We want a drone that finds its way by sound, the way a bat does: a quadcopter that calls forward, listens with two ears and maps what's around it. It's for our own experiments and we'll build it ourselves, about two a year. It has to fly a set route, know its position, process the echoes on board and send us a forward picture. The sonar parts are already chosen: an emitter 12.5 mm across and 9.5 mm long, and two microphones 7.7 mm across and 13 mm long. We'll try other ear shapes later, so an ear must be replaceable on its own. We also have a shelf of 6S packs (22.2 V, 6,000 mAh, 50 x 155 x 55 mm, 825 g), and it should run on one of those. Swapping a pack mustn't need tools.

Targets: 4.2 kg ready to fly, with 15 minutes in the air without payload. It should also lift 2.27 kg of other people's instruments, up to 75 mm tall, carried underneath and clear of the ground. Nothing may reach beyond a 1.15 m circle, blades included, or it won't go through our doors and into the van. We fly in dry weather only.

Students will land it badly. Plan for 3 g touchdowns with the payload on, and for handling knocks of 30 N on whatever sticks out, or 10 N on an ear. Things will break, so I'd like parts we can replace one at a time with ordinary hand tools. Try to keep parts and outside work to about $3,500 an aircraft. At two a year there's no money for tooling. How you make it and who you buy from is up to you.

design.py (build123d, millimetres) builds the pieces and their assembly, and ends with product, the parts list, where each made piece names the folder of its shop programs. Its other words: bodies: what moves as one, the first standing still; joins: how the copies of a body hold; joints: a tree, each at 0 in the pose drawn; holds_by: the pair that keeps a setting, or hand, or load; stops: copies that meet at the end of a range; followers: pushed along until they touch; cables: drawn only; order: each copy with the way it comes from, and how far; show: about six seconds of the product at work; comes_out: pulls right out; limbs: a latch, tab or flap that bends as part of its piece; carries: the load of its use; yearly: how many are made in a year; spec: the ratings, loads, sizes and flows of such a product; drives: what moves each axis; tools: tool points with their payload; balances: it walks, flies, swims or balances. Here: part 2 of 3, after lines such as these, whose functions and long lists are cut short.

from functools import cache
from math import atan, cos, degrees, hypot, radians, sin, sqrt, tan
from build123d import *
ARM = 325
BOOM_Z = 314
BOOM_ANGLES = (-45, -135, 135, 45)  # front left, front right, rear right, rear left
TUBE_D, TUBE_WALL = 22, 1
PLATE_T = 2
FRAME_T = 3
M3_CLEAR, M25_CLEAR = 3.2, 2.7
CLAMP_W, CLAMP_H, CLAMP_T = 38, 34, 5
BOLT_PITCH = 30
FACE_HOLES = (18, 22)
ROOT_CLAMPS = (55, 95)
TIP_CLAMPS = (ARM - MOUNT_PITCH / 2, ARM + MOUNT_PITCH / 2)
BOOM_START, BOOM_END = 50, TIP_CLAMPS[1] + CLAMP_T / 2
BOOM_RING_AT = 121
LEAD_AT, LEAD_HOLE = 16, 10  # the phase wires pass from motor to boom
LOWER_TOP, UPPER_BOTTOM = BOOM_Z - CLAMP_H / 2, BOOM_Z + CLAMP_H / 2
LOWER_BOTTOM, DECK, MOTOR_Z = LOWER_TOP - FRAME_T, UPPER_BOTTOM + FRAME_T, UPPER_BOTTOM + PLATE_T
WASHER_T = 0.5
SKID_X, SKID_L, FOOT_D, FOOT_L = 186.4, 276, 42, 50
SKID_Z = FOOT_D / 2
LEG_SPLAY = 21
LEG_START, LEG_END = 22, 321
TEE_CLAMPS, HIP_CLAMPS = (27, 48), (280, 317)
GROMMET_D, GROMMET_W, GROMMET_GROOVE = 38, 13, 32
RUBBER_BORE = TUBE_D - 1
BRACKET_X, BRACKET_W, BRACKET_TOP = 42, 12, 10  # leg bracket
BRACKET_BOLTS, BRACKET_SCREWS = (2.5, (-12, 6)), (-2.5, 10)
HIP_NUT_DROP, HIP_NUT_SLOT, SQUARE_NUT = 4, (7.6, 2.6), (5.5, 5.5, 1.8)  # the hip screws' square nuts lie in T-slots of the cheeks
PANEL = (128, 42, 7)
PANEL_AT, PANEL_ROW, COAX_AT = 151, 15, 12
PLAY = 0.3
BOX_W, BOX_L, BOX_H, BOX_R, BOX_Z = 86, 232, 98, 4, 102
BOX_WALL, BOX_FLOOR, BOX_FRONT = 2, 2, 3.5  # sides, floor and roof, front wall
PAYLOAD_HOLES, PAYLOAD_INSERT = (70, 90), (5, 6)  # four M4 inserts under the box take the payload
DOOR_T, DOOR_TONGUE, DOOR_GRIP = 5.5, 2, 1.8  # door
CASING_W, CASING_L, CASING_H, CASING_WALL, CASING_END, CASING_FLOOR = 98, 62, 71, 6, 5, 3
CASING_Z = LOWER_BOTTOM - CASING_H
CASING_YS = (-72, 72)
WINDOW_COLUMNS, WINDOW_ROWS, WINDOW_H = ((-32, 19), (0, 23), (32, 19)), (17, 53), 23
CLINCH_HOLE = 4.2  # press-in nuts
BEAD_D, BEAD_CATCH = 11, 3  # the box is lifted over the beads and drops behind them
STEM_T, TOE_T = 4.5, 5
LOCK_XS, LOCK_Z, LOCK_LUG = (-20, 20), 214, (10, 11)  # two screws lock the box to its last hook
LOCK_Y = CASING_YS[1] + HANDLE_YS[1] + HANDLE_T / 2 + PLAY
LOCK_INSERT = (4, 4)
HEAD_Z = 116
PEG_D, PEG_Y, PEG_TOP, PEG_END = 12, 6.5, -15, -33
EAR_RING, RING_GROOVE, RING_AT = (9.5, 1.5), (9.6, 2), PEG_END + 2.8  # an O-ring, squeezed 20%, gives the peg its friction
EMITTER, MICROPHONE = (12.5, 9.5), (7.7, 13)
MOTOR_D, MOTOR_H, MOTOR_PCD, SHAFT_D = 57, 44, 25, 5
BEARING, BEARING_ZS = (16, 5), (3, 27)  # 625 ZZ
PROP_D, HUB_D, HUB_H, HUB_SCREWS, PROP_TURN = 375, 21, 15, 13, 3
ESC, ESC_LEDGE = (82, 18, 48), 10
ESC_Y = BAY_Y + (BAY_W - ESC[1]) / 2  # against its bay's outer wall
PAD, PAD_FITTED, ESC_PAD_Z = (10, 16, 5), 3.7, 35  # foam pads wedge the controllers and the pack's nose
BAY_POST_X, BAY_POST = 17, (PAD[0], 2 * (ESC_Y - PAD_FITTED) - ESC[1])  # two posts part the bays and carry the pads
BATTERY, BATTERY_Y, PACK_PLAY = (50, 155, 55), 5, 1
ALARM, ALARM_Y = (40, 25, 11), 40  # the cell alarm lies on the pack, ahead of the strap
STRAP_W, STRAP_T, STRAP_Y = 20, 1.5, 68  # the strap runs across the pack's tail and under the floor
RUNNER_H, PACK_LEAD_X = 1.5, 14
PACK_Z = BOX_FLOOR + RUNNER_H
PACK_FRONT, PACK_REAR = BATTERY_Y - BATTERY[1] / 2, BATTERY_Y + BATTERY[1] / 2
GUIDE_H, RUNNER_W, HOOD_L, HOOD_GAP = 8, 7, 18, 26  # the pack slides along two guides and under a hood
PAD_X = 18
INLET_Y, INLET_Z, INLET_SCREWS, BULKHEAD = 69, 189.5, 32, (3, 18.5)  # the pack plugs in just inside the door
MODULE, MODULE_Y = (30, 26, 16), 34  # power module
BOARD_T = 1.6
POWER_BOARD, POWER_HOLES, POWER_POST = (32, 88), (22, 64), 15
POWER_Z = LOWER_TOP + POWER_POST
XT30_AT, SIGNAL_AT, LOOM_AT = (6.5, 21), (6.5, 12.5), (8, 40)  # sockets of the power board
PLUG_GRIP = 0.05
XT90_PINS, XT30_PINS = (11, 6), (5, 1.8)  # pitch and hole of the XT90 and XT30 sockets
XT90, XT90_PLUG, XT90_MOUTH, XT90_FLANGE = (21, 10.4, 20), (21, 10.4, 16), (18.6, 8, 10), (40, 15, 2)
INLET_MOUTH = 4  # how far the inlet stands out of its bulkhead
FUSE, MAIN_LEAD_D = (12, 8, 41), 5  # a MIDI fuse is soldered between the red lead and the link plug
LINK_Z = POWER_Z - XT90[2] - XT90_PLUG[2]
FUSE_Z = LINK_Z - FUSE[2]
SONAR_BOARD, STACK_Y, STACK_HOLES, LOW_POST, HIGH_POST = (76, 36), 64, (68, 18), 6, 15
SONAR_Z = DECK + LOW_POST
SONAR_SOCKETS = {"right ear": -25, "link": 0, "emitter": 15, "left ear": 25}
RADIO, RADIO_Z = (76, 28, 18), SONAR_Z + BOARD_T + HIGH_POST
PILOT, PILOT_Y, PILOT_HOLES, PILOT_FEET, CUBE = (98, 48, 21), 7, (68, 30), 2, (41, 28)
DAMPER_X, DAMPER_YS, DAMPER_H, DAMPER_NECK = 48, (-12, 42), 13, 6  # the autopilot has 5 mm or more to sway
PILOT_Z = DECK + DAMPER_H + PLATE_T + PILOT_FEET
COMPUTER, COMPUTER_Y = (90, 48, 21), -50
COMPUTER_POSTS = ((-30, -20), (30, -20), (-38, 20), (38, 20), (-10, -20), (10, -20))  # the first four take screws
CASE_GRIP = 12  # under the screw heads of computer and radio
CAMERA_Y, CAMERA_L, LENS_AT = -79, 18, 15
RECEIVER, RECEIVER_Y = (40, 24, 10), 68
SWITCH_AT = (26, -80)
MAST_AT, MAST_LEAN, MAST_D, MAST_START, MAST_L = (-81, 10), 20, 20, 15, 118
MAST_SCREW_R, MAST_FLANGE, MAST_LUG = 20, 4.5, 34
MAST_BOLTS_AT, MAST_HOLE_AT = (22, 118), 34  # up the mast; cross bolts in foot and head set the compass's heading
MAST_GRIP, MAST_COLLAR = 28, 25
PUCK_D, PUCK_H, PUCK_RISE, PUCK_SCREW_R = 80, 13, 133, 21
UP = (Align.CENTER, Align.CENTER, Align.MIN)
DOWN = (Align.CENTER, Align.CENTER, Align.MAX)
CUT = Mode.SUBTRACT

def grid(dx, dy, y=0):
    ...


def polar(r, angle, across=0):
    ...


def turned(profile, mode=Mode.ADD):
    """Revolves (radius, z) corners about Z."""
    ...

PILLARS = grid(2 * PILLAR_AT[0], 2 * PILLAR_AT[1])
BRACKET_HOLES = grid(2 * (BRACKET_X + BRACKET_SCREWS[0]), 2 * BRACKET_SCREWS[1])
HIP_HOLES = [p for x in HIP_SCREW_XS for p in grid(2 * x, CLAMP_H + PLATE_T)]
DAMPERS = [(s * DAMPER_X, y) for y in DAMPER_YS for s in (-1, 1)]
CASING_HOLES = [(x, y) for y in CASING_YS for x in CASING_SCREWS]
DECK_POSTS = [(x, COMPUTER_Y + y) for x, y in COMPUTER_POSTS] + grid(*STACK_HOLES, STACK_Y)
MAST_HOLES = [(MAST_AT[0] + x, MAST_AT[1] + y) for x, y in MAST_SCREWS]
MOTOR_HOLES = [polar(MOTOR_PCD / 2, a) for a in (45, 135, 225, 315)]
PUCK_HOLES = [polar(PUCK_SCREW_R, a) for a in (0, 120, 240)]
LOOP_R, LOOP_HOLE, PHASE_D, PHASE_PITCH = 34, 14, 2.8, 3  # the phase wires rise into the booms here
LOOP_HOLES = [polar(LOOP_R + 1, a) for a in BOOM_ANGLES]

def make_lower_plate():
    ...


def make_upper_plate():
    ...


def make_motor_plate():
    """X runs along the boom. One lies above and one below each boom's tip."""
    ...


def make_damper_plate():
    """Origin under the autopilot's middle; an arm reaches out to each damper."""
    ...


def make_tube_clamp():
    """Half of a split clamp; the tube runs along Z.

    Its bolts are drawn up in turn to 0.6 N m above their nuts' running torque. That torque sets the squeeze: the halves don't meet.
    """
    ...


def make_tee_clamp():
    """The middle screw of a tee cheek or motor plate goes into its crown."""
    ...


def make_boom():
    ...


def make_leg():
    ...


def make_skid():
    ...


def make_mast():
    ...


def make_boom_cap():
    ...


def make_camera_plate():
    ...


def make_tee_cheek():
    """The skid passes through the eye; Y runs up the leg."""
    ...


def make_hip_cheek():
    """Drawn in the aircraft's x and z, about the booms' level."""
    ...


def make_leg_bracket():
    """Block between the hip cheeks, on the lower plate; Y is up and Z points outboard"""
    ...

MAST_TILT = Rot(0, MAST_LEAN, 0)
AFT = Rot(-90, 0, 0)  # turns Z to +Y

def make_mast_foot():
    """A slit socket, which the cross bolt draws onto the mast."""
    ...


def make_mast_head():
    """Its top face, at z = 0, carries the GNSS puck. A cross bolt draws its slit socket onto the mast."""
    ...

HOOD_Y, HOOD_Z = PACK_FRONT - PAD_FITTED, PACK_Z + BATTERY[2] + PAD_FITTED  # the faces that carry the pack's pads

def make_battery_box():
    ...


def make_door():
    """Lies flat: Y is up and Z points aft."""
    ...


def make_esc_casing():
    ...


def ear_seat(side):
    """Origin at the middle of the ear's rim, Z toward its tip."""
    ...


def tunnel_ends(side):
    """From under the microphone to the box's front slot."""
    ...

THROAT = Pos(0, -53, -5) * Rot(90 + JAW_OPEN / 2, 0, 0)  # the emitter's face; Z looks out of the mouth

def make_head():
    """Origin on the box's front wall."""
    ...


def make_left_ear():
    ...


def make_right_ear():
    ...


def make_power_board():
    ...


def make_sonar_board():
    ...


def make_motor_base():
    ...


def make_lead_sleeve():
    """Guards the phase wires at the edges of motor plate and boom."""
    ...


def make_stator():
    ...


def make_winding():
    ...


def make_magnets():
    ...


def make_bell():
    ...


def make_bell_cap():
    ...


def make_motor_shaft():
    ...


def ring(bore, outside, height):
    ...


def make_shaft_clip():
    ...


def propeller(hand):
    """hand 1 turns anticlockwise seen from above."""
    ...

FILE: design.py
# ---------------------------------------------------------------- bought: electronics
def make_esc():
    """The leads leave the ledge on top, toward +Y."""
    length, thick, height = ESC
    with BuildPart() as esc:
        Box(length, thick, height, align=UP)
        fillet(esc.edges().filter_by(Axis.Y), 3)
        with Locations((18, 0, height)):
            Box(36, thick - 4, ESC_LEDGE, align=UP)
        with Locations(*[(0, s * thick / 2, z) for s in (-1, 1) for z in (4, 6.5, 9)]):
            Box(length, 1.6, 1.2, mode=CUT)  # cooling ribs
        with Locations(*[Location((0, 0, z), (0, 90, 0)) for z in (19, 30, 41)]):
            Cylinder(2.5, length + 4)  # screw heads at both ends
    return esc.part


def make_battery():
    with BuildPart() as pack:
        Box(*BATTERY, align=UP)
        fillet(pack.edges(), 3)
    return pack.part


def make_strap():
    """Drawn shut."""
    with BuildPart() as strap:
        with BuildSketch(Plane.XZ) as loop:
            Rectangle(BATTERY[0], PACK_Z + BATTERY[2], align=(Align.CENTER, Align.MIN))
            fillet(loop.vertices().group_by(Axis.Y)[-1], 3)
            room = loop.face()
            offset(amount=STRAP_T)
            add(room, mode=CUT)
        extrude(amount=STRAP_W / 2, both=True)
    return strap.part


def make_foam_pad():
    """Drawn at its free thickness; its glued face is at z = 0."""
    with BuildPart() as pad:
        Box(*PAD, align=UP)
    return pad.part


def make_fuse():
    """In its shrunk sleeve."""
    with BuildPart() as fuse:
        Box(*FUSE, align=UP)
        fillet(fuse.edges().filter_by(Axis.Z), 1.5)
    return fuse.part


def make_pilot_carrier():
    length, width, height = PILOT
    with BuildPart() as carrier:
        Box(*PILOT, align=UP)
        chamfer(carrier.edges().filter_by(Axis.Z), 2.5)
        with Locations((0, 0, height)):
            Box(CUBE[0] + 0.6, CUBE[0] + 0.6, 20, mode=CUT)
        with Locations((-2, -width / 2, height)):
            Box(32, 10, 16, mode=CUT)
        with Locations((length / 2, 0, 12)):
            Box(16, 38, 12, mode=CUT)  # servo header
        with Locations(*[(length / 2 - 5, -17 + 3 * k, 12) for k in range(9)]):
            Box(6, 1.4, 12)
        with Locations(*[(x, y, height) for x in (-42, -34, -26, 33) for y in (-14, 0, 14)]):
            Box(4.5, 11, 6, mode=CUT)  # sockets
        with Locations((26, -15, height)):
            Box(8, 10, 8, align=UP)
        with Locations((-38, -17, height), (-38, -7, height)):
            Cylinder(1.6, 4, align=UP)  # plug latches
        with Locations(*[(x, y, -PILOT_FEET) for x, y in grid(*PILOT_HOLES)]):
            Cylinder(3.5, PILOT_FEET, align=UP)  # feet
            Cylinder(2.5 / 2, 7.5, align=UP, mode=CUT)  # M2.5
    return carrier.part


def make_pilot_cube():
    with BuildPart() as cube:
        Box(CUBE[0], CUBE[0], CUBE[1], align=UP)
        chamfer(cube.edges().filter_by(Axis.Z), 3.5)
        chamfer(cube.edges().group_by(Axis.Z)[-1], 0.6)
        with BuildSketch(Plane.XZ.offset(CUBE[0] / 2)):
            Polygon((-8, 0), (8, 0), (5, 11), (-5, 11), align=None)
        extrude(amount=-1.5, mode=CUT)
        with Locations((0, -CUBE[0] / 2, 8)):
            Box(8, 12, 3, mode=CUT)  # USB socket
    return cube.part


def make_computer():
    with BuildPart() as case:
        Box(*COMPUTER, align=UP)
        fillet(case.edges().filter_by(Axis.Z), 2)
        with Locations(Location((-COMPUTER[0] / 2, -18, 10), (0, 90, 0))):
            Cylinder(3.5, 14)  # aerial socket
        with Locations(Location((COMPUTER[0] / 2, -19, 8), (0, 90, 0))):
            Cylinder(2, 4, mode=CUT)
        with Locations(*[(x, 0, COMPUTER[2]) for x in (-38, -33, -28, -23, 23, 28, 33, 38)]):
            Box(2, 26, 4, mode=CUT)
        with Locations(*[(x, y, COMPUTER[2]) for x, y in COMPUTER_POSTS[:4]]):
            CounterBoreHole(M3_CLEAR / 2, 3, COMPUTER[2] - CASE_GRIP)
    return case.part


def make_computer_fan():
    with BuildPart() as fan:
        with BuildSketch():
            RectangleRounded(32, 32, 2)
            with Locations(*grid(26, 26)):
                Circle(1.5, mode=CUT)
        extrude(amount=8)
        with Locations((0, 0, 1)):
            Cylinder(14.5, 8, align=UP, mode=CUT)
            Cylinder(7, 6.5, align=UP)
        with Locations((0, 0, 4.5)):
            with PolarLocations(10, 7):
                Box(7.5, 7, 0.8, rotation=(35, 0, 0))
    return fan.part


def make_radio():
    length, width, height = RADIO
    with BuildPart() as radio:
        Box(*RADIO, align=UP)
        chamfer(radio.edges().filter_by(Axis.Z), 1)
        with Locations((14, 0, height)):
            with GridLocations(4.2, 4.6, 8, 6):
                Box(2, 3, 13, align=UP)  # pin fins
        with Locations(Location((length / 2, 8, 10), (0, 90, 0))):
            Cylinder(1.6, 13, align=UP)  # stub aerial
        with Locations(*[(x, y, height) for x, y in grid(*STACK_HOLES)]):
            CounterBoreHole(M3_CLEAR / 2, 3, height - CASE_GRIP)
    return radio.part


def make_camera():
    """Origin at the middle of its clamp; Z looks forward."""
    face = CLAMP_T / 2 + PLATE_T
    with BuildPart() as camera:
        turned([(0, -CAMERA_L), (TUBE_D / 2, -CAMERA_L), (TUBE_D / 2, face + 1.5), (9.5, face + 3), (8, face + 3), (7, face + 5), (3.5, face + 6), (3.5, LENS_AT), (0, LENS_AT)])
    return camera.part


def make_lens_ring():
    with BuildPart() as nut:
        with BuildSketch():
            RegularPolygon(5.5, 6)
        extrude(amount=3)
    return nut.part


def make_lens():
    with BuildPart() as lens:
        turned([(0, 0), (4, 0), (4, 2), (5.5, 2), (5.5, 8), (4.8, 9), (3.2, 9), (3.2, 7.5), (0, 7.5)])
    return lens.part


def make_puck():
    r = PUCK_D / 2
    with BuildPart() as puck:
        turned([(0, 0), (r - 1.5, 0), (r, 1.5), (r, 5.5), (r - 0.5, 6), (r, 6.5), (r, PUCK_H - 1), (r - 1, PUCK_H), (19.5, PUCK_H), (19.5, PUCK_H - 1),
                (17, PUCK_H - 1), (17, PUCK_H + 0.5), (0, PUCK_H + 0.5)])
        with BuildSketch(Plane.XY.offset(PUCK_H + 0.5)):
            Polygon((-1.2, 0), (-1.2, -15), (1.2, -15), (1.2, 0), align=None)
            Circle(3)
        extrude(amount=-0.6, mode=CUT)
        with Locations((0, -r), (0, r)):
            Box(12, 20, 2 * PUCK_H + 2, mode=CUT)
        with Locations(*PUCK_HOLES):
            Cylinder(2.5 / 2, 7, align=UP, mode=CUT)  # M2.5
    return puck.part


def make_puck_light():
    with BuildPart() as light:
        with BuildSketch():
            Circle(PUCK_D / 2)
            with Locations((0, -PUCK_D / 2)):
                Rectangle(12, 20, mode=Mode.INTERSECT)
        extrude(amount=PUCK_H)
    return light.part


PANEL_HOLES = grid(BOLT_PITCH, 2 * PANEL_ROW)


def make_antenna():
    """X runs aft, Z points away from the leg."""
    length, width, thick = PANEL
    with BuildPart() as panel:
        Box(*PANEL, align=UP)
        fillet(panel.edges().filter_by(Axis.Z), 3)
        chamfer(panel.edges().group_by(Axis.Z)[-1], 1.2)
        with BuildSketch(Plane.XY.offset(thick)):
            with BuildLine():
                sweep_line = ThreePointArc((-48, 7), (0, 6), (46, 17))
                Polyline(sweep_line @ 1, (61, -19), (-59, -19), sweep_line @ 0)
            make_face()
        extrude(amount=1.8)
        with BuildSketch(Plane.XY.offset(thick + 2)):
            Polygon((-31, -22), (33, -22), (27, -12), (-25, -12), align=None)
        extrude(amount=-2.4, mode=CUT)
        with Locations((0, -width / 2, thick)):
            Box(60, 4, 8, mode=CUT)
        Box(22, 2 * (PANEL_ROW - CLAMP_T / 2), 5, mode=CUT)  # room for the grommet
        with Locations(Location((length / 2, -8, thick / 2), (0, 90, 0))):
            Cylinder(2.2, 13, align=UP)
        with Locations(*PANEL_HOLES):
            Cylinder(3 / 2, 6.2, align=UP, mode=CUT)  # M3
    return panel.part


def make_arming_switch():
    with BuildPart() as switch:
        Box(10, 8, 8, align=UP)
        with Locations(Location((0, -4, 4), (90, 0, 0))):
            Cylinder(2.8, 3, align=UP)
    return switch.part


def block(length, width, height, corner=1):
    """A plain housing that hangs under z = 0."""
    with BuildPart() as housing:
        Box(length, width, height, align=DOWN)
        chamfer(housing.edges().filter_by(Axis.Z).group_by(Axis.X)[0], corner)
    return housing.part


def socket(length, width, height, mouth):
    """A keyed socket that hangs under z = 0, open below."""
    with BuildPart() as housing:
        Box(length, width, height, align=DOWN)
        with BuildSketch(Plane.XY.offset(-height)) as opening:
            Rectangle(*mouth[:2])
            chamfer(opening.vertices().group_by(Axis.X)[0], 1)
        extrude(amount=mouth[2], mode=CUT)
    return housing.part


def make_power_inlet():
    """A flanged XT90 socket; the flange's back is at z = 0 and the mouth looks along -Z."""
    body = socket(*XT90, XT90_MOUTH)
    with BuildPart() as inlet:
        with BuildSketch():
            RectangleRounded(*XT90_FLANGE[:2], 3)
            Rectangle(*XT90[:2], mode=CUT)
            with Locations(*grid(INLET_SCREWS, 0)[:2]):
                Circle(M3_CLEAR / 2, mode=CUT)
        extrude(amount=-XT90_FLANGE[2])
        with Locations((0, 0, XT90[2] - INLET_MOUTH)):
            add(body)
    return inlet.part


def plug(length, width, height, nose):
    """The mating plug; its shoulder is at z = 0."""
    with BuildPart() as housing:
        Box(length, width, height, align=DOWN)
        with BuildSketch() as tongue:
            Rectangle(nose[0] + PLUG_GRIP, nose[1] + PLUG_GRIP)
            chamfer(tongue.vertices().group_by(Axis.X)[0], 1)
        extrude(amount=nose[2] - 0.5)
    return housing.part


def capsule(d, length):
    with BuildPart() as can:
        Cylinder(d / 2, length, align=DOWN)
        Cylinder(d / 2 - 1, 0.6, align=DOWN, mode=CUT)
    return can.part


# ---------------------------------------------------------------- bought: rubber and hardware
def make_grommet():
    r, half, groove = GROMMET_D / 2, GROMMET_W / 2, PLATE_T / 2
    with BuildPart() as grommet:
        with BuildSketch(Plane.XZ) as section:
            Polygon((RUBBER_BORE / 2, -half), (r, -half), (r, -groove), (GROMMET_GROOVE / 2, -groove), (GROMMET_GROOVE / 2, groove), (r, groove), (r, half), (RUBBER_BORE / 2, half), align=None)
            fillet(section.vertices().filter_by(lambda v: v.X > r - 0.1 and abs(v.Y) > groove + 1), 4)
        revolve(axis=Axis.Z)
    return grommet.part


def make_ear_ring():
    with BuildPart() as o_ring:
        Torus(sum(EAR_RING) / 2, EAR_RING[1] / 2)
    return o_ring.part


def make_lead_grommet():
    r, lip = LOOP_HOLE / 2, 1.5
    with BuildPart() as grommet:
        turned([(r - lip, -lip), (r + lip, -lip), (r + lip, 0), (r, 0), (r, FRAME_T), (r + lip, FRAME_T), (r + lip, FRAME_T + lip), (r - lip, FRAME_T + lip)])
    return grommet.part


def make_foot():
    r, rim, ribs = FOOT_D / 2, 10, 5
    pitch = (FOOT_L - 2 * rim) / ribs
    with BuildPart() as foot:
        with BuildSketch(Plane.XZ) as section:
            with Locations((RUBBER_BORE / 2, 0), (RUBBER_BORE / 2, FOOT_L - rim)):
                Rectangle(r - RUBBER_BORE / 2, rim, align=Align.MIN)
            corners = section.vertices().group_by(Axis.X)[-1].sort_by(Axis.Y)
            fillet([corners[0], corners[-1]], 4)
            fillet(corners[1:3], 1.5)
            with Locations((RUBBER_BORE / 2, rim)):
                Rectangle(r - 4 - RUBBER_BORE / 2, FOOT_L - 2 * rim, align=Align.MIN)
            with Locations(*[(r - 5.2, rim + (k + 0.5) * pitch) for k in range(ribs)]):
                Circle(4)
        revolve(axis=Axis.Z)
    return foot.part


def make_damper():
    neck, top = DAMPER_NECK / 2, DAMPER_H + PLATE_T
    with BuildPart() as damper:
        turned([(1.5, -FRAME_T - 1.5), (4, -FRAME_T - 1.5), (4.5, -FRAME_T), (neck, -FRAME_T), (neck, 0), (5.5, 0), (5.5, 1.5), (4.5, 2.5), (6, 5), (6.4, DAMPER_H / 2), (6, DAMPER_H - 5), (4.5, DAMPER_H - 2.5), (5.5, DAMPER_H - 1.5),
                (5.5, DAMPER_H), (neck, DAMPER_H), (neck, top), (4.5, top), (4, top + 1.5), (1.5, top + 1.5)])
    return damper.part


def cap_screw(d, length):
    """ISO 4762"""
    head, key = {3: (5.5, 2.5), 2.5: (4.5, 2)}[d]
    with BuildPart() as screw:
        turned([(0, -length), (d / 2 - 0.35, -length), (d / 2, 0.35 - length), (d / 2, 0), (head / 2, 0), (head / 2, d - 0.3), (head / 2 - 0.25, d), (0, d)])
        with BuildSketch(Plane.XY.offset(d)):
            RegularPolygon(key / 2, 6, major_radius=False)
        extrude(amount=-d / 2, mode=CUT)
    return screw.part


def button_screw(length):
    """ISO 7380, M3"""
    with BuildPart() as screw:
        turned([(0, -length), (1.15, -length), (1.5, 0.35 - length), (1.5, 0), (2.85, 0), (2.85, 0.25), (2.2, 1.1), (1.3, 1.65), (0, 1.65)])
        with BuildSketch(Plane.XY.offset(1.65)):
            RegularPolygon(1, 6, major_radius=False)
        extrude(amount=-1.1, mode=CUT)
    return screw.part


def make_tapping_screw():
    with BuildPart() as screw:
        turned([(0, -9.5), (0.3, -9.5), (1.45, -7.2), (1.45, 0), (2.75, 0), (2.75, 1.4), (1.8, 2.4), (0, 2.4)])
    return screw.part


def make_lock_nut():
    with BuildPart() as nut:
        with BuildSketch():
            RegularPolygon(2.75, 6, major_radius=False)
        extrude(amount=2.4)
        Cylinder(2.6, 4, align=UP)
        Cylinder(1.5, 4, align=UP, mode=CUT)
    return nut.part


def make_square_nut():
    """DIN 562, M3"""
    with BuildPart() as nut:
        Box(*SQUARE_NUT, align=UP)
        Cylinder(1.5, SQUARE_NUT[2], align=UP, mode=CUT)
    return nut.part


def insert(d, outside, length):
    """A heat-set insert that hangs under z = 0."""
    with BuildPart() as bush:
        Cylinder(outside / 2, length, align=DOWN)
        Cylinder(d / 2, length, align=DOWN, mode=CUT)
    return bush.part


def make_clinch_nut():
    with BuildPart() as nut:
        turned([(1.5, -0.9), (CLINCH_HOLE / 2, -0.9), (CLINCH_HOLE / 2, 0), (3.15, 0), (3.15, 1.5), (1.5, 1.5)])
    return nut.part


STUD_L = 5


def standoff(length, stud=False, depth=7):
    """M3 hexagon pillar, tapped above, and tapped or with a stud below."""
    with BuildPart() as pillar:
        with BuildSketch():
            RegularPolygon(2.75, 6, major_radius=False)
        extrude(amount=length)
        with Locations((0, 0, length)):
            Cylinder(1.5, depth, align=DOWN, mode=CUT)
        if stud:
            Cylinder(1.5, STUD_L, align=DOWN)
        else:
            Cylinder(1.5, depth, align=UP, mode=CUT)
    return pillar.part


# ---------------------------------------------------------------- places
FLIP = Rot(180, 0, 0)
SIDES = (Rot(0, 0, 0), Rot(0, 0, 180))  # left, right


def on_boom(angle, r):
    """Z along the boom, Y up."""
    return Rot(0, 0, angle) * Plane((r, 0, BOOM_Z), (0, 1, 0), (1, 0, 0)).location


def on_leg(side, station):
    """Z up the leg, X outboard."""
    return side * Pos(SKID_X, 0, SKID_Z) * Rot(0, -LEG_SPLAY, 0) * Pos(0, 0, station)


def at(points, z, turn=Rot(0, 0, 0)):
    return [Pos(x, y, z) * turn for x, y in points]


def halves(seats, turn):
    return [seat * Rot(0, 0, turn) for seat in seats]


def bolt_heads(seats, height):
    return [seat * Pos(s * BOLT_PITCH / 2, height, 0) * Rot(-90, 0, 0) for seat in seats for s in (-1, 1)]


def bolt_nuts(seats, depth):
    return [seat * Pos(s * BOLT_PITCH / 2, -depth, 0) * Rot(90, 0, 0) for seat in seats for s in (-1, 1)]


STACK = CLAMP_H / 2 + PLATE_T  # from a tube's axis to the outside of the plate on its clamp
STACKS = dict.fromkeys(("root", "camera"), CLAMP_H / 2 + FRAME_T) | dict.fromkeys(("tip", "hip", "tee"), STACK)
OUTBOARD = Rot(0, 0, -90)
CAMERA = Plane((0, CAMERA_Y, BOOM_Z), (1, 0, 0), (0, -1, 0)).location
SEATS = {
    "root": [on_boom(a, r) for a in BOOM_ANGLES for r in ROOT_CLAMPS],
    "camera": [CAMERA],
    "tip": [on_boom(a, r) for a in BOOM_ANGLES for r in TIP_CLAMPS],
    "hip": [on_leg(side, s) for side in SIDES for s in HIP_CLAMPS],
    "tee": [on_leg(side, s) for side in SIDES for s in TEE_CLAMPS],
    "antenna": [on_leg(side, PANEL_AT - PANEL_ROW) * Rot(0, 0, 90) for side in SIDES],
}
MOTORS = [Rot(0, 0, a) * Pos(ARM, 0, MOTOR_Z) for a in BOOM_ANGLES]
ROTORS = [m * Rot(0, 0, PROP_TURN) for m in MOTORS]
HANDS = (-1, 1, -1, 1)
BRACKETS = [side * Plane((BRACKET_X, 0, BOOM_Z), (0, 1, 0), (1, 0, 0)).location for side in SIDES]
END_PLATES = [on_boom(a, BOOM_END) for a in BOOM_ANGLES] + [CAMERA * Pos(0, 0, CLAMP_T / 2)]
PANELS = [on_leg(side, PANEL_AT) * Plane((CLAMP_H / 2, 0, 0), (0, s, 0), (1, 0, 0)).location for side, s in zip(SIDES, (1, -1))]
HEAD = Pos(0, -BOX_L / 2, HEAD_Z)
PACK_TOP = BOX_Z + PACK_Z + BATTERY[2]
INLET = Pos(0, INLET_Y, INLET_Z) * Rot(90, 0, 0)
DOOR = Pos(0, BOX_L / 2 - DOOR_T, BOX_Z + BOX_FLOOR) * Rot(90, 180, 0)
LOCKS = [Pos(x, LOCK_Y, LOCK_Z) * AFT for x in LOCK_XS]
MAST = Pos(*MAST_AT, DECK) * MAST_TILT
MAST_BOLTS = [MAST * Pos(0, 0, z) * AFT for z in MAST_BOLTS_AT]  # foot, head
PUCK = Pos(MAST_AT[0] + PUCK_RISE * tan(radians(MAST_LEAN)), MAST_AT[1], DECK + PUCK_RISE)
# In the order of the booms; each controller's ledge lies on its motor's side
ESCS = [Pos(0, y, CASING_Z + CASING_FLOOR) * turn for y, turn in (
    (CASING_YS[0] + ESC_Y, SIDES[0]), (CASING_YS[0] - ESC_Y, SIDES[1]), (CASING_YS[1] - ESC_Y, SIDES[1]), (CASING_YS[1] + ESC_Y, SIDES[0]))]
CORNERS = ((1, -1), (-1, -1), (-1, 1), (1, 1))
XT30S = [Pos(sx * XT30_AT[0], sy * XT30_AT[1], POWER_Z) for sx, sy in CORNERS]
XT30, XT30_PLUG, XT30_MOUTH = (10.2, 5.2, 10), (10.2, 5.2, 9), (8.6, 3.8, 6)

HALVES = (("first", 180), ("second", 0))
ALL_HALVES = {f"{name} {half}": halves(seats, turn) for name, seats in SEATS.items() for half, turn in HALVES}
TEE_HALVES = {name: ALL_HALVES[name] for name in ("tee first", "tee second", "tip second")}
CLAMPS = {name: places for name, places in ALL_HALVES.items() if name not in TEE_HALVES}
WASHERS = {name: bolt_heads(SEATS[name], STACKS[name]) for name in ("root", "camera", "tip")} | {
    "antenna": bolt_heads(SEATS["antenna"], CLAMP_H / 2), "lock": [p * Pos(0, 0, STEM_T) for p in LOCKS]}
BOLTS = ({name: bolt_heads(SEATS[name], STACKS[name] + WASHER_T) for name in ("root", "camera", "tip")} | {name: bolt_heads(SEATS[name], STACK) for name in ("hip", "tee")}
         | {"bracket": [b * Pos(STACK, y, BRACKET_BOLTS[0]) * Rot(0, 90, 0) for b in BRACKETS for y in BRACKET_BOLTS[1]]})
NUTS = ({name: bolt_nuts(SEATS[name], depth) for name, depth in STACKS.items()}
        | {"bracket": [b * Pos(-STACK, y, BRACKET_BOLTS[0]) * Rot(0, -90, 0) for b in BRACKETS for y in BRACKET_BOLTS[1]], "mast": [b * Pos(0, 0, -MAST_GRIP / 2) * FLIP for b in MAST_BOLTS]})
LONG_SCREWS = {
    "frame below": at(PILLARS + BRACKET_HOLES, LOWER_BOTTOM, FLIP),
    "frame above": at(PILLARS, DECK),
    "power below": at(grid(*POWER_HOLES), LOWER_BOTTOM, FLIP),
}
SHORT_SCREWS = {
    "motor": [m * Pos(x, y, -PLATE_T) * FLIP for m in MOTORS for x, y in MOTOR_HOLES],
    "tip": [seat * Pos(0, STACK, 0) * Rot(-90, 0, 0) for seat in SEATS["tip"]],
    "tee": [seat * Rot(0, 0, turn) * Pos(0, STACK, 0) * Rot(-90, 0, 0) for seat in SEATS["tee"] for turn in (0, 180)],
}
BUTTON_SCREWS = {
    "power above": at(grid(*POWER_HOLES), POWER_Z + BOARD_T),
}
CASE_SCREWS = {
    "computer": at(DECK_POSTS[:4], DECK + LOW_POST + CASE_GRIP),
    "radio": at(DECK_POSTS[-4:], RADIO_Z + CASE_GRIP),
}
CASING_BOLTS = {"casings": at(CASING_HOLES, CASING_Z + WINDOW_ROWS[1] + WINDOW_H / 2, FLIP)}
CLINCH_NUTS = {"lower": at(CASING_HOLES, LOWER_TOP), "upper": at(DECK_POSTS + MAST_HOLES, UPPER_BOTTOM, FLIP)}
ANTENNA_BOLTS = {"antenna": bolt_heads(SEATS["antenna"], CLAMP_H / 2 + WASHER_T)}
SMALL_SCREWS = {
    "ends": [e * Pos(x, y, PLATE_T) for e in END_PLATES for x, y in grid(*FACE_HOLES)],
}
UNIT_SCREWS = {
    "pilot": at(grid(*PILOT_HOLES, PILOT_Y), DECK + DAMPER_H, FLIP),
    "puck": [PUCK * Pos(x, y, -3) * FLIP for x, y in PUCK_HOLES],
}
HIP_NUTS = {"hip": at(sorted(HIP_HOLES, reverse=True), UPPER_BOTTOM - HIP_NUT_DROP - SQUARE_NUT[2])}
PADS = {
    "casing": [Pos(0, y, CASING_Z) * side * Pos(s * BAY_POST_X, BAY_POST[1] / 2, ESC_PAD_Z) * AFT for y in CASING_YS for side in SIDES for s in (-1, 1)],
    "nose": [Pos(s * PAD_X, HOOD_Y, PACK_TOP - BATTERY[2] / 2) * AFT for s in (-1, 1)],
    "hood": [Pos(s * PAD_X, HOOD_Y + HOOD_L - PAD[1] / 2, BOX_Z + HOOD_Z) * FLIP for s in (-1, 1)],
}
GROMMETS = {
    "boom": [on_boom(a, BOOM_RING_AT) for a in BOOM_ANGLES],
    "leg": [on_leg(side, PANEL_AT - PANEL_ROW + CLAMP_T / 2 + GROMMET_W / 2) for side in SIDES],
    "tee": [on_leg(side, 0) * Pos(0, s * (STACK - PLATE_T / 2), 0) * Rot(90, 0, 0) for side in SIDES for s in (1, -1)],
}


def every(groups):
    return [place for places in groups.values() for place in places]


if __name__ == "__main__":
    clamp, motor_plate, boom, boom_cap, leg, skid = make_tube_clamp(), make_motor_plate(), make_boom(), make_boom_cap(), make_leg(), make_skid()
    tee_clamp, tee_cheek, hip_cheek, bracket, casing = make_tee_clamp(), make_tee_cheek(), make_hip_cheek(), make_leg_bracket(), make_esc_casing()

    base, stator, winding, magnets, bell, bell_cap = make_motor_base(), make_stator(), make_winding(), make_magnets(), make_bell(), make_bell_cap()
    shaft, clip, inner_ring, outer_ring = make_motor_shaft(), make_shaft_clip(), ring(SHAFT_D, 8.5, BEARING[1]), ring(8.6, *BEARING)
    clockwise, anticlockwise, esc, antenna, light = propeller(-1), propeller(1), make_esc(), make_antenna(), make_puck_light()
    grommet, lead_grommet, sleeve, foot, damper, microphone = make_grommet(), make_lead_grommet(), make_lead_sleeve(), make_foot(), make_damper(), capsule(*MICROPHONE)
    ear_ring, xt30_socket, xt30_plug = make_ear_ring(), socket(*XT30, XT30_MOUTH), plug(*XT30_PLUG, XT30_MOUTH)
    bolt, antenna_bolt, prop_screw, long_screw, short_screw, small_screw = (cap_screw(*size) for size in ((3, 45), (3, 40), (3, 18), (3, 8), (3, 6), (2.5, 6)))
    case_screw, casing_screw, unit_screw, button, tapping = cap_screw(3, 16), cap_screw(3, 12), cap_screw(2.5, 8), button_screw(6), make_tapping_screw()
    middle_screw, square_nut, pad, xt90_plug = cap_screw(3, 10), make_square_nut(), make_foam_pad(), plug(*XT90_PLUG, XT90_MOUTH)
    lock_insert, payload_insert, mast_bolt = insert(3, *LOCK_INSERT), insert(4, *PAYLOAD_INSERT), cap_screw(3, 35)
    nut, clinch_nut, washer = make_lock_nut(), make_clinch_nut(), ring(M3_CLEAR, 7, WASHER_T)
    pillar, power_post, deck_post, radio_post = standoff(CLAMP_H, depth=10), standoff(POWER_POST), standoff(LOW_POST, True, 5), standoff(HIGH_POST, True)
    assembly = Compound(children=[
        Pos(0, 0, LOWER_BOTTOM) * make_lower_plate(),  # Lower plate-1
        Pos(0, 0, UPPER_BOTTOM) * make_upper_plate(),  # Upper plate-1
        *[on_boom(a, BOOM_START) * boom for a in BOOM_ANGLES],  # Boom
        *[place * clamp for place in every(CLAMPS)],  # Tube clamp
        *[place * tee_clamp for place in every(TEE_HALVES)],  # Tee clamp
        *[m * Pos(0, 0, z) * motor_plate for z in (-PLATE_T, -2 * STACK) for m in MOTORS],  # Motor plate
        *[place * boom_cap for place in END_PLATES[:4]],  # Boom cap
        END_PLATES[4] * make_camera_plate(),  # Camera plate-1
        *[place * bracket for place in BRACKETS],  # Leg bracket
        *[side * Pos(0, y, BOOM_Z) * Rot(90, 0, 0) * hip_cheek for side in SIDES for y in (STACK, PLATE_T - STACK)],  # Hip cheek
        *[on_leg(side, LEG_START) * OUTBOARD * leg for side in SIDES],  # Leg
        *[on_leg(side, 0) * Pos(0, y, 0) * Rot(90, 0, 0) * tee_cheek for side in SIDES for y in (STACK, PLATE_T - STACK)],  # Tee cheek
        *[side * Pos(SKID_X, SKID_L / 2, SKID_Z) * Rot(90, 0, 0) * skid for side in SIDES],  # Skid
        *[side * Pos(SKID_X, s * SKID_L / 2, SKID_Z) * Rot(s * 90, 0, 0) * foot for side in SIDES for s in (1, -1)],  # Foot
        *[place * grommet for place in every(GROMMETS)],  # Grommet
        *[place * lead_grommet for place in at(LOOP_HOLES, LOWER_BOTTOM)],  # Lead grommet
        *[place * antenna for place in PANELS],  # Antenna
        *[Pos(0, y, CASING_Z) * casing for y in CASING_YS],  # ESC casing
        Pos(0, 0, BOX_Z) * make_battery_box(),  # Battery box-1
        DOOR * make_door(),  # Door-1
        HEAD * make_head(),  # Head-1
        HEAD * ear_seat(1) * make_left_ear(),  # Left ear-1
        HEAD * ear_seat(-1) * make_right_ear(),  # Right ear-1
        HEAD * THROAT * capsule(*EMITTER),  # Emitter-1
        *[HEAD * ear_seat(s) * Pos(0, PEG_Y, PEG_TOP) * microphone for s in (1, -1)],  # Microphone
        *[HEAD * ear_seat(s) * Pos(0, PEG_Y, RING_AT) * ear_ring for s in (1, -1)],  # Ear ring
        Pos(0, BATTERY_Y, BOX_Z + PACK_Z) * make_battery(),  # Battery-1
        Pos(0, ALARM_Y, PACK_TOP + ALARM[2]) * block(*ALARM),  # Cell alarm-1
        Pos(0, STRAP_Y, BOX_Z) * make_strap(),  # Battery strap-1
        *[place * pad for place in every(PADS)],  # Foam pad
        INLET * Pos(0, 0, -INLET_MOUTH) * xt90_plug,  # Battery plug-1
        INLET * make_power_inlet(),  # Power inlet-1
        Pos(0, MODULE_Y, BOX_Z + BOX_H - BOX_FLOOR) * block(*MODULE),  # Power module-1
        Pos(XT90_PINS[0] / 2, 0, FUSE_Z) * make_fuse(),  # Fuse-1
        *[place * esc for place in ESCS],  # ESC
        *[m * base for m in MOTORS],  # Motor base
        *[m * sleeve for m in MOTORS],  # Lead sleeve
        *[m * stator for m in MOTORS],  # Stator
        *[m * winding for m in MOTORS],  # Winding
        *[m * Pos(0, 0, z) * outer_ring for m in MOTORS for z in BEARING_ZS],  # Bearing outer ring
        *[m * Pos(0, 0, z) * inner_ring for m in ROTORS for z in BEARING_ZS],  # Bearing inner ring
        *[m * shaft for m in ROTORS],  # Motor shaft
        *[m * Pos(0, 0, BEARING_ZS[0]) * clip for m in ROTORS],  # Shaft clip
        *[m * magnets for m in ROTORS],  # Magnets
        *[m * bell for m in ROTORS],  # Bell
        *[m * bell_cap for m in ROTORS],  # Bell cap
        *[m * Pos(0, 0, MOTOR_H) * clockwise for m, hand in zip(ROTORS, HANDS) if hand < 0],  # Clockwise propeller
        *[m * Pos(0, 0, MOTOR_H) * anticlockwise for m, hand in zip(ROTORS, HANDS) if hand > 0],  # Anticlockwise propeller
        Pos(0, 0, POWER_Z) * make_power_board(),  # Power board-1
        Pos(0, 0, POWER_Z) * socket(*XT90, XT90_MOUTH),  # Link socket-1
        Pos(0, 0, POWER_Z - XT90[2]) * xt90_plug,  # Link plug-1
        *[place * xt30_socket for place in XT30S],  # ESC socket
        *[place * Pos(0, 0, -XT30[2]) * xt30_plug for place in XT30S],  # ESC plug
        Pos(0, STACK_Y, SONAR_Z) * make_sonar_board(),  # Sonar board-1
        Pos(0, STACK_Y, RADIO_Z) * make_radio(),  # Radio-1
        *[place * damper for place in at(DAMPERS, DECK)],  # Damper
        Pos(0, PILOT_Y, DECK + DAMPER_H) * make_damper_plate(),  # Damper plate-1
        Pos(0, PILOT_Y, PILOT_Z) * make_pilot_carrier(),  # Autopilot carrier-1
        Pos(0, PILOT_Y, PILOT_Z + PILOT[2] - 10) * make_pilot_cube(),  # Autopilot cube-1
        Pos(0, COMPUTER_Y, DECK + LOW_POST) * make_computer(),  # Computer-1
        Pos(0, COMPUTER_Y - 8, DECK + LOW_POST + COMPUTER[2]) * make_computer_fan(),  # Computer fan-1
        CAMERA * make_camera(),  # Camera-1
        CAMERA * Pos(0, 0, LENS_AT) * make_lens_ring(),  # Lens lock ring-1
        CAMERA * Pos(0, 0, LENS_AT + 3) * make_lens(),  # Lens-1
        Pos(0, RECEIVER_Y, UPPER_BOTTOM) * block(*RECEIVER),  # Receiver-1
        Pos(*SWITCH_AT, LOWER_TOP) * make_arming_switch(),  # Arming switch-1
        Pos(*MAST_AT, DECK) * make_mast_foot(),  # Mast foot-1
        MAST * Pos(0, 0, MAST_START) * make_mast(),  # Mast-1
        *[place * Pos(0, 0, MAST_GRIP / 2) * mast_bolt for place in MAST_BOLTS],  # Mast bolt
        PUCK * make_mast_head(),  # Mast head-1
        PUCK * make_puck(),  # GNSS puck-1
        *[PUCK * side * light for side in SIDES],  # GNSS light
        *[place * bolt for place in every(BOLTS)],  # Clamp bolt
        *[place * nut for place in every(NUTS)],  # Lock nut
        *[place * washer for place in every(WASHERS)],  # Washer
        *[place * antenna_bolt for place in every(ANTENNA_BOLTS)],  # Antenna bolt
        *[m * Pos(s * HUB_SCREWS / 2, 0, MOTOR_H + HUB_H - 3.5) * prop_screw for m in ROTORS for s in (-1, 1)],  # Propeller screw
        *[place * long_screw for place in every(LONG_SCREWS)],  # Frame screw
        *[place * short_screw for place in every(SHORT_SCREWS)],  # Short screw
        *[place * button for place in every(BUTTON_SCREWS)],  # Button screw
        *[place * small_screw for place in every(SMALL_SCREWS)],  # Small screw
        *[place * unit_screw for place in every(UNIT_SCREWS)],  # Unit screw
        *[place * case_screw for place in every(CASE_SCREWS)],  # Case screw
        *[place * casing_screw for place in every(CASING_BOLTS)],  # Casing screw
        *[place * middle_screw for place in at(MAST_HOLES, DECK + MAST_FLANGE)],  # Mast screw
        *[place * middle_screw for place in at(HIP_HOLES, DECK)],  # Hip screw
        *[place * square_nut for place in every(HIP_NUTS)],  # Hip nut
        *[place * Pos(0, 0, STEM_T + WASHER_T) * middle_screw for place in LOCKS],  # Lock screw
        *[place * lock_insert for place in LOCKS],  # Lock insert
        *[place * payload_insert for place in at(grid(*PAYLOAD_HOLES), BOX_Z, FLIP)],  # Payload insert
        *[INLET * Pos(s * INLET_SCREWS / 2, 0, -XT90_FLANGE[2]) * FLIP * tapping for s in (-1, 1)],  # Inlet screw
        *[place * clinch_nut for place in every(CLINCH_NUTS)],  # Press nut
        *[place * pillar for place in at(PILLARS, LOWER_TOP)],  # Pillar
        *[place * power_post for place in at(grid(*POWER_HOLES), LOWER_TOP)],  # Power board post
        *[place * deck_post for place in at(DECK_POSTS, DECK)],  # Deck post
        *[place * radio_post for place in at(grid(*STACK_HOLES, STACK_Y), SONAR_Z + BOARD_T)],  # Radio post
    ])

# ---------------------------------------------------------------- product
GROUPED = {"Tube clamp": CLAMPS, "Tee clamp": TEE_HALVES, "Clamp bolt": BOLTS, "Lock nut": NUTS, "Washer": WASHERS, "Antenna bolt": ANTENNA_BOLTS, "Frame screw": LONG_SCREWS,
           "Short screw": SHORT_SCREWS, "Button screw": BUTTON_SCREWS, "Small screw": SMALL_SCREWS, "Unit screw": UNIT_SCREWS, "Case screw": CASE_SCREWS,
           "Casing screw": CASING_BOLTS, "Press nut": CLINCH_NUTS, "Grommet": GROMMETS, "Hip nut": HIP_NUTS, "Foam pad": PADS}
ROTOR_NAMES = ("front left rotor", "front right rotor", "rear right rotor", "rear left rotor")
PROPELLERS = ("Clockwise propeller-1", "Anticlockwise propeller-1", "Clockwise propeller-2", "Anticlockwise propeller-2")
ABOVE, BELOW, AHEAD, BEHIND = (0, 0, 1), (0, 0, -1), (0, -1, 0), (0, 1, 0)


def some(piece, first, last):
    return [f"{piece}-{n}" for n in range(first, last + 1)]


def members(piece, group, share=0, shares=1):
    """Names and places of a group's copies, or of one of its equal shares."""
    groups = GROUPED[piece]
    start = sum(len(groups[g]) for g in list(groups)[:list(groups).index(group)])
    size = len(groups[group]) // shares
    return [(f"{piece}-{start + k + 1}", groups[group][k]) for k in range(share * size, (share + 1) * size)]


def way(place, x=0, y=0, z=1):
    return tuple(round(v, 5) + 0.0 for v in (place * Pos(x, y, z)).position - place.position)


def put(copies, side=ABOVE, travel=40):
    return {"put": [copies] if isinstance(copies, str) else list(copies), "from": side, "travel": travel}


def fit(piece, group, share=0, shares=1, travel=12, axis=(0, 0, 1)):
    """Steps that bring a group's copies in, each along its own axis."""
    steps = {}
    for name, place in members(piece, group, share, shares):
        steps.setdefault(way(place, *axis), []).append(name)
    return [put(names, side, travel) for side, names in steps.items()]


def clamp_half(group, half, share=0, shares=1):
    return fit("Tee clamp" if f"{group} {half}" in TEE_HALVES else "Tube clamp", f"{group} {half}", share, shares, 14, (0, 1, 0))


def bolt_up(group, share=0, shares=1):
    washers = fit("Washer", group, share, shares, 3) if group in WASHERS else []
    return washers + fit("Clamp bolt", group, share, shares, 47) + fit("Lock nut", group, share, shares, 8)


def turning_parts(k):
    return [f"{piece}-{k + 1}" for piece in ("Bell cap", "Bell", "Magnets", "Motor shaft", "Shaft clip")] + some("Bearing inner ring", 2 * k + 1, 2 * k + 2)


def standing_parts(k):
    return [f"{piece}-{k + 1}" for piece in ("Motor base", "Lead sleeve", "Stator", "Winding")] + some("Bearing outer ring", 2 * k + 1, 2 * k + 2)


def leg_steps(k):
    leg_frame = on_leg(SIDES[k], 0)
    up, down, aft, fore, out = (way(leg_frame, *v) for v in ((0, 0, 1), (0, 0, -1), (0, 1, 0), (0, -1, 0), (1, 0, 0)))
    eyes = [name for name, _ in members("Grommet", "tee", k, 2)]
    cheeks = [{"group": f"tee cheek {n}", "steps": [put(f"Tee cheek-{n}"), put(eye, side, 15)]} for n, eye, side in zip((2 * k + 1, 2 * k + 2), eyes, (aft, fore))]
    return [*cheeks, {"group": f"leg {k + 1}", "steps": [
        put(f"Leg-{k + 1}"), put(members("Grommet", "leg", k, 2)[0][0], down, PANEL_AT),
        *clamp_half("hip", "first", k, 2), *clamp_half("hip", "second", k, 2),
        put(f"Hip cheek-{2 * k + 1}", aft), put(f"Leg bracket-{k + 1}", fore), put(f"Hip cheek-{2 * k + 2}", fore), *bolt_up("hip", k, 2), *bolt_up("bracket", k, 2),
        *[put(name, BEHIND if place.position.Y > 0 else AHEAD, 8) for name, place in members("Hip nut", "hip", k, 2)],
        *clamp_half("tee", "first", k, 2), *clamp_half("tee", "second", k, 2),
        put(f"@tee cheek {2 * k + 1}", aft), put(f"@tee cheek {2 * k + 2}", fore), *fit("Short screw", "tee", k, 2), *bolt_up("tee", k, 2),
        put(f"Skid-{k + 1}", aft, SKID_L), put(f"Foot-{2 * k + 1}", aft, FOOT_L + 5), put(f"Foot-{2 * k + 2}", fore, FOOT_L + 5),
        *clamp_half("antenna", "first", k, 2), *clamp_half("antenna", "second", k, 2), put(f"Antenna-{k + 1}", out),
        *fit("Washer", "antenna", k, 2, 3), *fit("Antenna bolt", "antenna", k, 2, 42)]},
        put(f"@leg {k + 1}", way(SIDES[k], 1, 0, 0), 80)]


def motor_steps(k):
    crowns = [name for name, _ in members("Tee clamp", "tip second", k, 4)]
    return [{"group": f"motor {k + 1}", "steps": [put(f"Motor plate-{k + 1}"), put(crowns, BELOW), *fit("Short screw", "tip", k, 4),
                                                  put(standing_parts(k) + turning_parts(k)), *fit("Short screw", "motor", k, 4)]}, put(f"@motor {k + 1}")]


def casing_steps(k):
    return {"group": f"casing {k + 1}", "steps": [put(f"ESC casing-{k + 1}"), *[{"put": [name], "path": [[8 * v for v in way(place)], (0, 0, CASING_H)]} for name, place in members("Foam pad", "casing", k, 2)],
                                                  put(some("ESC", 2 * k + 1, 2 * k + 2), ABOVE, CASING_H)]}


def ear_steps(name, k, side):
    tip = way(HEAD * ear_seat(side))
    return [{"group": name, "steps": [put(f"{name}-1"), put(f"Ear ring-{k}", way(ear_seat(side), z=-1), 6), {"put": [f"Microphone-{k}"], "path": [[25 * v for v in tip], (0, -20, 0)]}]}]


ORDER = [
    put("Lower plate-1"), *fit("Press nut", "lower"), put(some("Lead grommet", 1, 4), ABOVE, 8), put(some("Power board post", 1, 4)), *fit("Frame screw", "power below"),
    {"group": "power board", "steps": [put("Power board-1"), put(["Link socket-1", *some("ESC socket", 1, 4)], BELOW)]},
    put("@power board"), *fit("Button screw", "power above"), put(some("ESC plug", 1, 4), BELOW, 20),
    *leg_steps(0), *leg_steps(1), put(some("Pillar", 1, 4)), *fit("Frame screw", "frame below"),
    *[put([name for name, _ in members("Tube clamp", f"{group} first")]) for group in ("root", "camera")], put(some("Boom", 1, 4)),
    put(["Camera-1", "Lens lock ring-1", "Lens-1"]), *clamp_half("root", "second"), *clamp_half("camera", "second"), put("Arming switch-1"),
    {"group": "upper deck", "steps": [put("Upper plate-1"), *fit("Press nut", "upper"), put("Receiver-1", BELOW), put(some("Damper", 1, 4), ABOVE, 10)]},
    put("@upper deck"), *fit("Frame screw", "frame above"), put(some("Hip screw", 1, 8), ABOVE, 12), *bolt_up("root"), *bolt_up("camera"),
    put("Mast foot-1"), put(some("Mast screw", 1, 3), ABOVE, 12),
    put("Camera plate-1", (0, -1, 0)), *fit("Small screw", "ends", 4, 5), *fit("Grommet", "boom", travel=BOOM_END - BOOM_RING_AT + 10),
    *[step for k in range(4) for step in motor_steps(k)], *clamp_half("tip", "first"), put(some("Motor plate", 5, 8), BELOW), *bolt_up("tip"),
    *[step for k in range(4) for step in (put(f"Boom cap-{k + 1}", way(END_PLATES[k]), 10), *fit("Small screw", "ends", k, 5))],
    casing_steps(0), casing_steps(1), put("@casing 1", BELOW), put("@casing 2", BELOW), *fit("Casing screw", "casings", travel=CASING_H + 15),
    put(some("Deck post", 1, 10), ABOVE, 10), put("Sonar board-1"), put(some("Radio post", 1, 4), ABOVE, 10), put("Radio-1"), *fit("Case screw", "radio", travel=25),
    put(["Computer-1", "Computer fan-1"]), *fit("Case screw", "computer", travel=28),
    {"group": "autopilot", "steps": [put(["Autopilot carrier-1", "Autopilot cube-1"]), put("Damper plate-1", BELOW), *fit("Unit screw", "pilot")]}, put("@autopilot"),
    {"group": "GNSS", "steps": [put(["GNSS puck-1", "GNSS light-1", "GNSS light-2"]), put("Mast head-1", BELOW), *fit("Unit screw", "puck"),
                                put("Mast-1", way(MAST, z=-1)), put("Mast bolt-2", BEHIND, 38), *fit("Lock nut", "mast", 1, 2, 8)]},
    put("@GNSS", way(MAST), 40), put("Mast bolt-1", BEHIND, 38), *fit("Lock nut", "mast", 0, 2, 8),
    {"group": "box", "steps": [put("Battery box-1"), put(some("Lock insert", 1, 2), BEHIND, 8), put(some("Payload insert", 1, 4), BELOW, 8),
                               *[{"put": [name], "path": [(0, 2, -8), (0, BOX_L, 0)]} for name, _ in members("Foam pad", "hood") + members("Foam pad", "nose")],
                               {"put": ["Power module-1"], "path": [(0, 0, -30), (0, BOX_L / 2, 0)]}, put("Power inlet-1", BEHIND, 70), put(some("Inlet screw", 1, 2), BEHIND, 55)]},
    {"put": ["@box"], "path": [(0, -BEAD_CATCH - PLAY, BEAD_CATCH + PLAY), (0, -15, 0), (0, 0, -30)]}, *fit("Washer", "lock", travel=3), put(some("Lock screw", 1, 2), BEHIND, 14),
    {"group": "link", "steps": [put("Link plug-1"), put("Fuse-1", BELOW)]}, {"put": ["@link"], "path": [(0, 0, -25), (0, 33, 0), (150, 0, 0)]},
    *ear_steps("Left ear", 1, 1), *ear_steps("Right ear", 2, -1),
    {"group": "head", "steps": [put("Head-1"), put("Emitter-1", way(THROAT), 55), put("@Left ear", way(ear_seat(1)), 30), put("@Right ear", way(ear_seat(-1)), 30)]},
    put("@head", ABOVE, 85),
    {"group": "pack", "steps": [put("Battery-1"), put("Cell alarm-1")]}, put("@pack", BEHIND, BOX_L), {"put": ["Battery strap-1"], "in_place": "threaded"}, put("Battery plug-1", BEHIND, 60), put("Door-1", ABOVE, BOX_H),
    put(PROPELLERS), put(some("Propeller screw", 1, 8), ABOVE, 24),
]

# The through bolts draw the split clamps shut on booms, legs and camera. The box hangs in its hooks; two screws keep it from moving forward, and so from rising.
# The strap, drawn to 30 N, and the hood hold the pack. Two pads press each controller against its bay's wall with 13 N.
JOINS = [
    *[[f"Grommet-{n + 1}", held, "press"] for n, held in enumerate(some("Boom", 1, 4) + ["Leg-1", "Leg-2", "Skid-1", "Skid-1", "Skid-2", "Skid-2"])],
    *[[name, f"Tee cheek-{n + 1}", "snap"] for n, (name, _) in enumerate(members("Grommet", "tee"))],
    *[[name, "Lower plate-1", "snap"] for name in some("Lead grommet", 1, 4)],
    *[[f"Foot-{n + 1}", f"Skid-{n // 2 + 1}", "press"] for n in range(4)],
    *[[name, f"{plate} plate-1", "press"] for plate in ("Lower", "Upper") for name, _ in members("Press nut", plate.lower())],
    *[[name, plate, "snap"] for name in some("Damper", 1, 4) for plate in ("Upper plate-1", "Damper plate-1")],
    *[["Battery box-1", name, "rests"] for name in some("ESC casing", 1, 2)],
    *[[f"ESC-{n + 1}", f"ESC casing-{n // 2 + 1}", "rests"] for n in range(4)],
    *[[name, "Power board-1", "solder"] for name in ("Link socket-1", *some("ESC socket", 1, 4))], ["Fuse-1", "Link plug-1", "solder"],
    *[[f"ESC plug-{n}", f"ESC socket-{n}", "press"] for n in range(1, 5)], ["Battery plug-1", "Power inlet-1", "press"], ["Link plug-1", "Link socket-1", "press"],  # sprung contacts hold the plugs
    ["Battery-1", "Battery box-1", "rests"], ["Battery strap-1", "Battery-1", "tie"], ["Battery strap-1", "Battery box-1", "tie"], ["Head-1", "Battery box-1", "snap"],
    *[[name, f"ESC casing-{k + 1}", "glue"] for k in range(2) for name, _ in members("Foam pad", "casing", k, 2)],
    *[[name, "Battery box-1", "glue"] for name, _ in members("Foam pad", "nose") + members("Foam pad", "hood")],
    *[[name, "Battery box-1", "press"] for name in some("Lock insert", 1, 2) + some("Payload insert", 1, 4)],  # set with heat
    *[[f"Ear ring-{k}", held, "press"] for k, ear in ((1, "Left ear-1"), (2, "Right ear-1")) for held in (ear, "Head-1")],
    ["Emitter-1", "Head-1", "press"], ["Microphone-1", "Left ear-1", "press"], ["Microphone-2", "Right ear-1", "press"],  # crush ribs
    ["Cell alarm-1", "Battery-1", "glue"],  # foam tape
    ["Receiver-1", "Upper plate-1", "glue"], ["Arming switch-1", "Lower plate-1", "glue"], ["Power module-1", "Battery box-1", "glue"],  # these three sit on foam tape
]


def lead(d, colour, *corners):
    """A cable along straight runs that are joined by bends of a little over three diameters."""
    corners = [Vector(c) for c in corners]
    runs = [(b - a).normalized() for a, b in zip(corners, corners[1:])]
    points = [(corners[0], runs[0])]
    for corner, before, after in zip(corners[1:], runs, runs[1:]):
        reach = 3.3 * d * tan(radians(before.get_angle(after)) / 2)
        points += [(corner - before * reach, before), (corner + after * reach, after)]
    points.append((corners[-1], runs[-1]))
    points = [p for p, q in zip(points, points[1:]) if (p[0] - q[0]).length > 0.5] + points[-1:]
    return {"d": d, "finish": f"{colour} rubber", "through": [["airframe", [round(v, 2) for v in p], [round(v, 4) for v in t]] for p, t in points]}


def spot(place, x=0, y=0, z=0):
    return (place * Pos(x, y, z)).position


def drive_leads(k):
    """One controller's supply pair, signal lead and three motor phases."""
    sx, sy = CORNERS[k]
    ledge, high = ESCS[k].position.Y - sy * (ESC[1] / 2 - 2), CASING_Z + CASING_FLOOR + ESC[2] + 6.5
    wall, plug_end = CASING_YS[sy > 0] - sy * CASING_L / 2, POWER_Z - XT30[2] - XT30_PLUG[2]
    leads = [lead(2.8, colour, (x, ledge, high), (x, sy * XT30_AT[1], high), (x, sy * XT30_AT[1], plug_end))
             for colour, x in (("red", sx * XT30_AT[0] + 2.5), ("black", sx * XT30_AT[0] - 2.5))]
    x, y = sx * SIGNAL_AT[0], sy * SIGNAL_AT[1]
    leads.append(lead(1.6, "white", (x, ledge, high - 4), (x, y, high - 4), (x, y, POWER_Z)))
    for across in (-PHASE_PITCH, 0, PHASE_PITCH):
        rise, drop = polar(LOOP_R, BOOM_ANGLES[k], across), polar(ARM - LEAD_AT, BOOM_ANGLES[k], across)
        lane = sx * 28.8 - sy * across * 1.05
        leads.append(lead(PHASE_D, "black", (lane, ledge, high), (lane, wall, high), (*rise, high), (*rise, BOOM_Z), (*drop, BOOM_Z), (*drop, MOTOR_Z)))
    return leads


def sonar_lead(name, start, hole, rise, level):
    """From the head through a front slot, over the pack, out of the box's top and up to the sonar board."""
    end, z = SONAR_SOCKETS[name], SONAR_Z + BOARD_T + 2.4
    inside = start[-1] + (start[-1] - start[-2]).normalized() * 14
    return lead(1.6, "grey", *start[:-1], inside, (inside.X, inside.Y, level), (hole[0], HOOD_Y - 12, level), (*hole, level), (*hole, 209), (*rise, 259), (*rise, z), (end, 26, z), (end, STACK_Y - SONAR_BOARD[1] / 2 + 1, z))


def ear_run(side):
    return [spot(HEAD * ear_seat(side), 0, PEG_Y, PEG_TOP - MICROPHONE[1]), *(spot(HEAD, *p) for p in tunnel_ends(side))]


def aerial_lead(k):
    s, z = (1, -1)[k], UPPER_BOTTOM - 3.5
    top = (z - SKID_Z) / cos(radians(LEG_SPLAY))
    return lead(1.8, "black", (s * 20, STACK_Y - RADIO[1] / 2, RADIO_Z + 6), (s * 20, LOOM_AT[1], RADIO_Z + 6), (s * 20, LOOM_AT[1], z), (s * 31, 0, z),
                spot(on_leg(SIDES[k], top)), spot(on_leg(SIDES[k], PANEL_AT + COAX_AT)), spot(on_leg(SIDES[k], PANEL_AT + COAX_AT), CLAMP_H / 2))


def battery_leads():
    """From the pack's end up to its plug; from the inlet through the power module and the box's top to the link plug, the red one through the fuse."""
    plug_end = INLET_Y + INLET_MOUTH + XT90_PLUG[2]
    turn, low, leads = plug_end + 3.4 * MAIN_LEAD_D, PACK_TOP - 12, []
    for colour, side, top in (("red", 1, FUSE_Z), ("black", -1, LINK_Z)):
        x, beside = side * XT90_PINS[0] / 2, side * PACK_LEAD_X
        leads += [lead(MAIN_LEAD_D, colour, (beside, PACK_REAR, low), (beside, turn, low), (x, turn, INLET_Z), (x, plug_end, INLET_Z)),
                  lead(MAIN_LEAD_D, colour, (x, INLET_Y + INLET_MOUTH - XT90[2], INLET_Z), (x, MODULE_Y + MODULE[1] / 2, INLET_Z)),
                  lead(MAIN_LEAD_D, colour, (x, MODULE_Y - MODULE[1] / 2, INLET_Z), (x, 0, INLET_Z), (x, 0, top))]
    return leads


def pilot_lead(x, *onward, d=2.4, colour="black"):
    return lead(d, colour, (x, PILOT_Y + PILOT[1] / 2, PILOT_Z + 11), (x, LOOM_AT[1], PILOT_Z + 11), *onward)


BOARD_TOP, COMPUTER_BACK = POWER_Z + BOARD_T, COMPUTER_Y + COMPUTER[1] / 2
GNSS_TURN = spot(MAST, 0, 0, MAST_HOLE_AT)
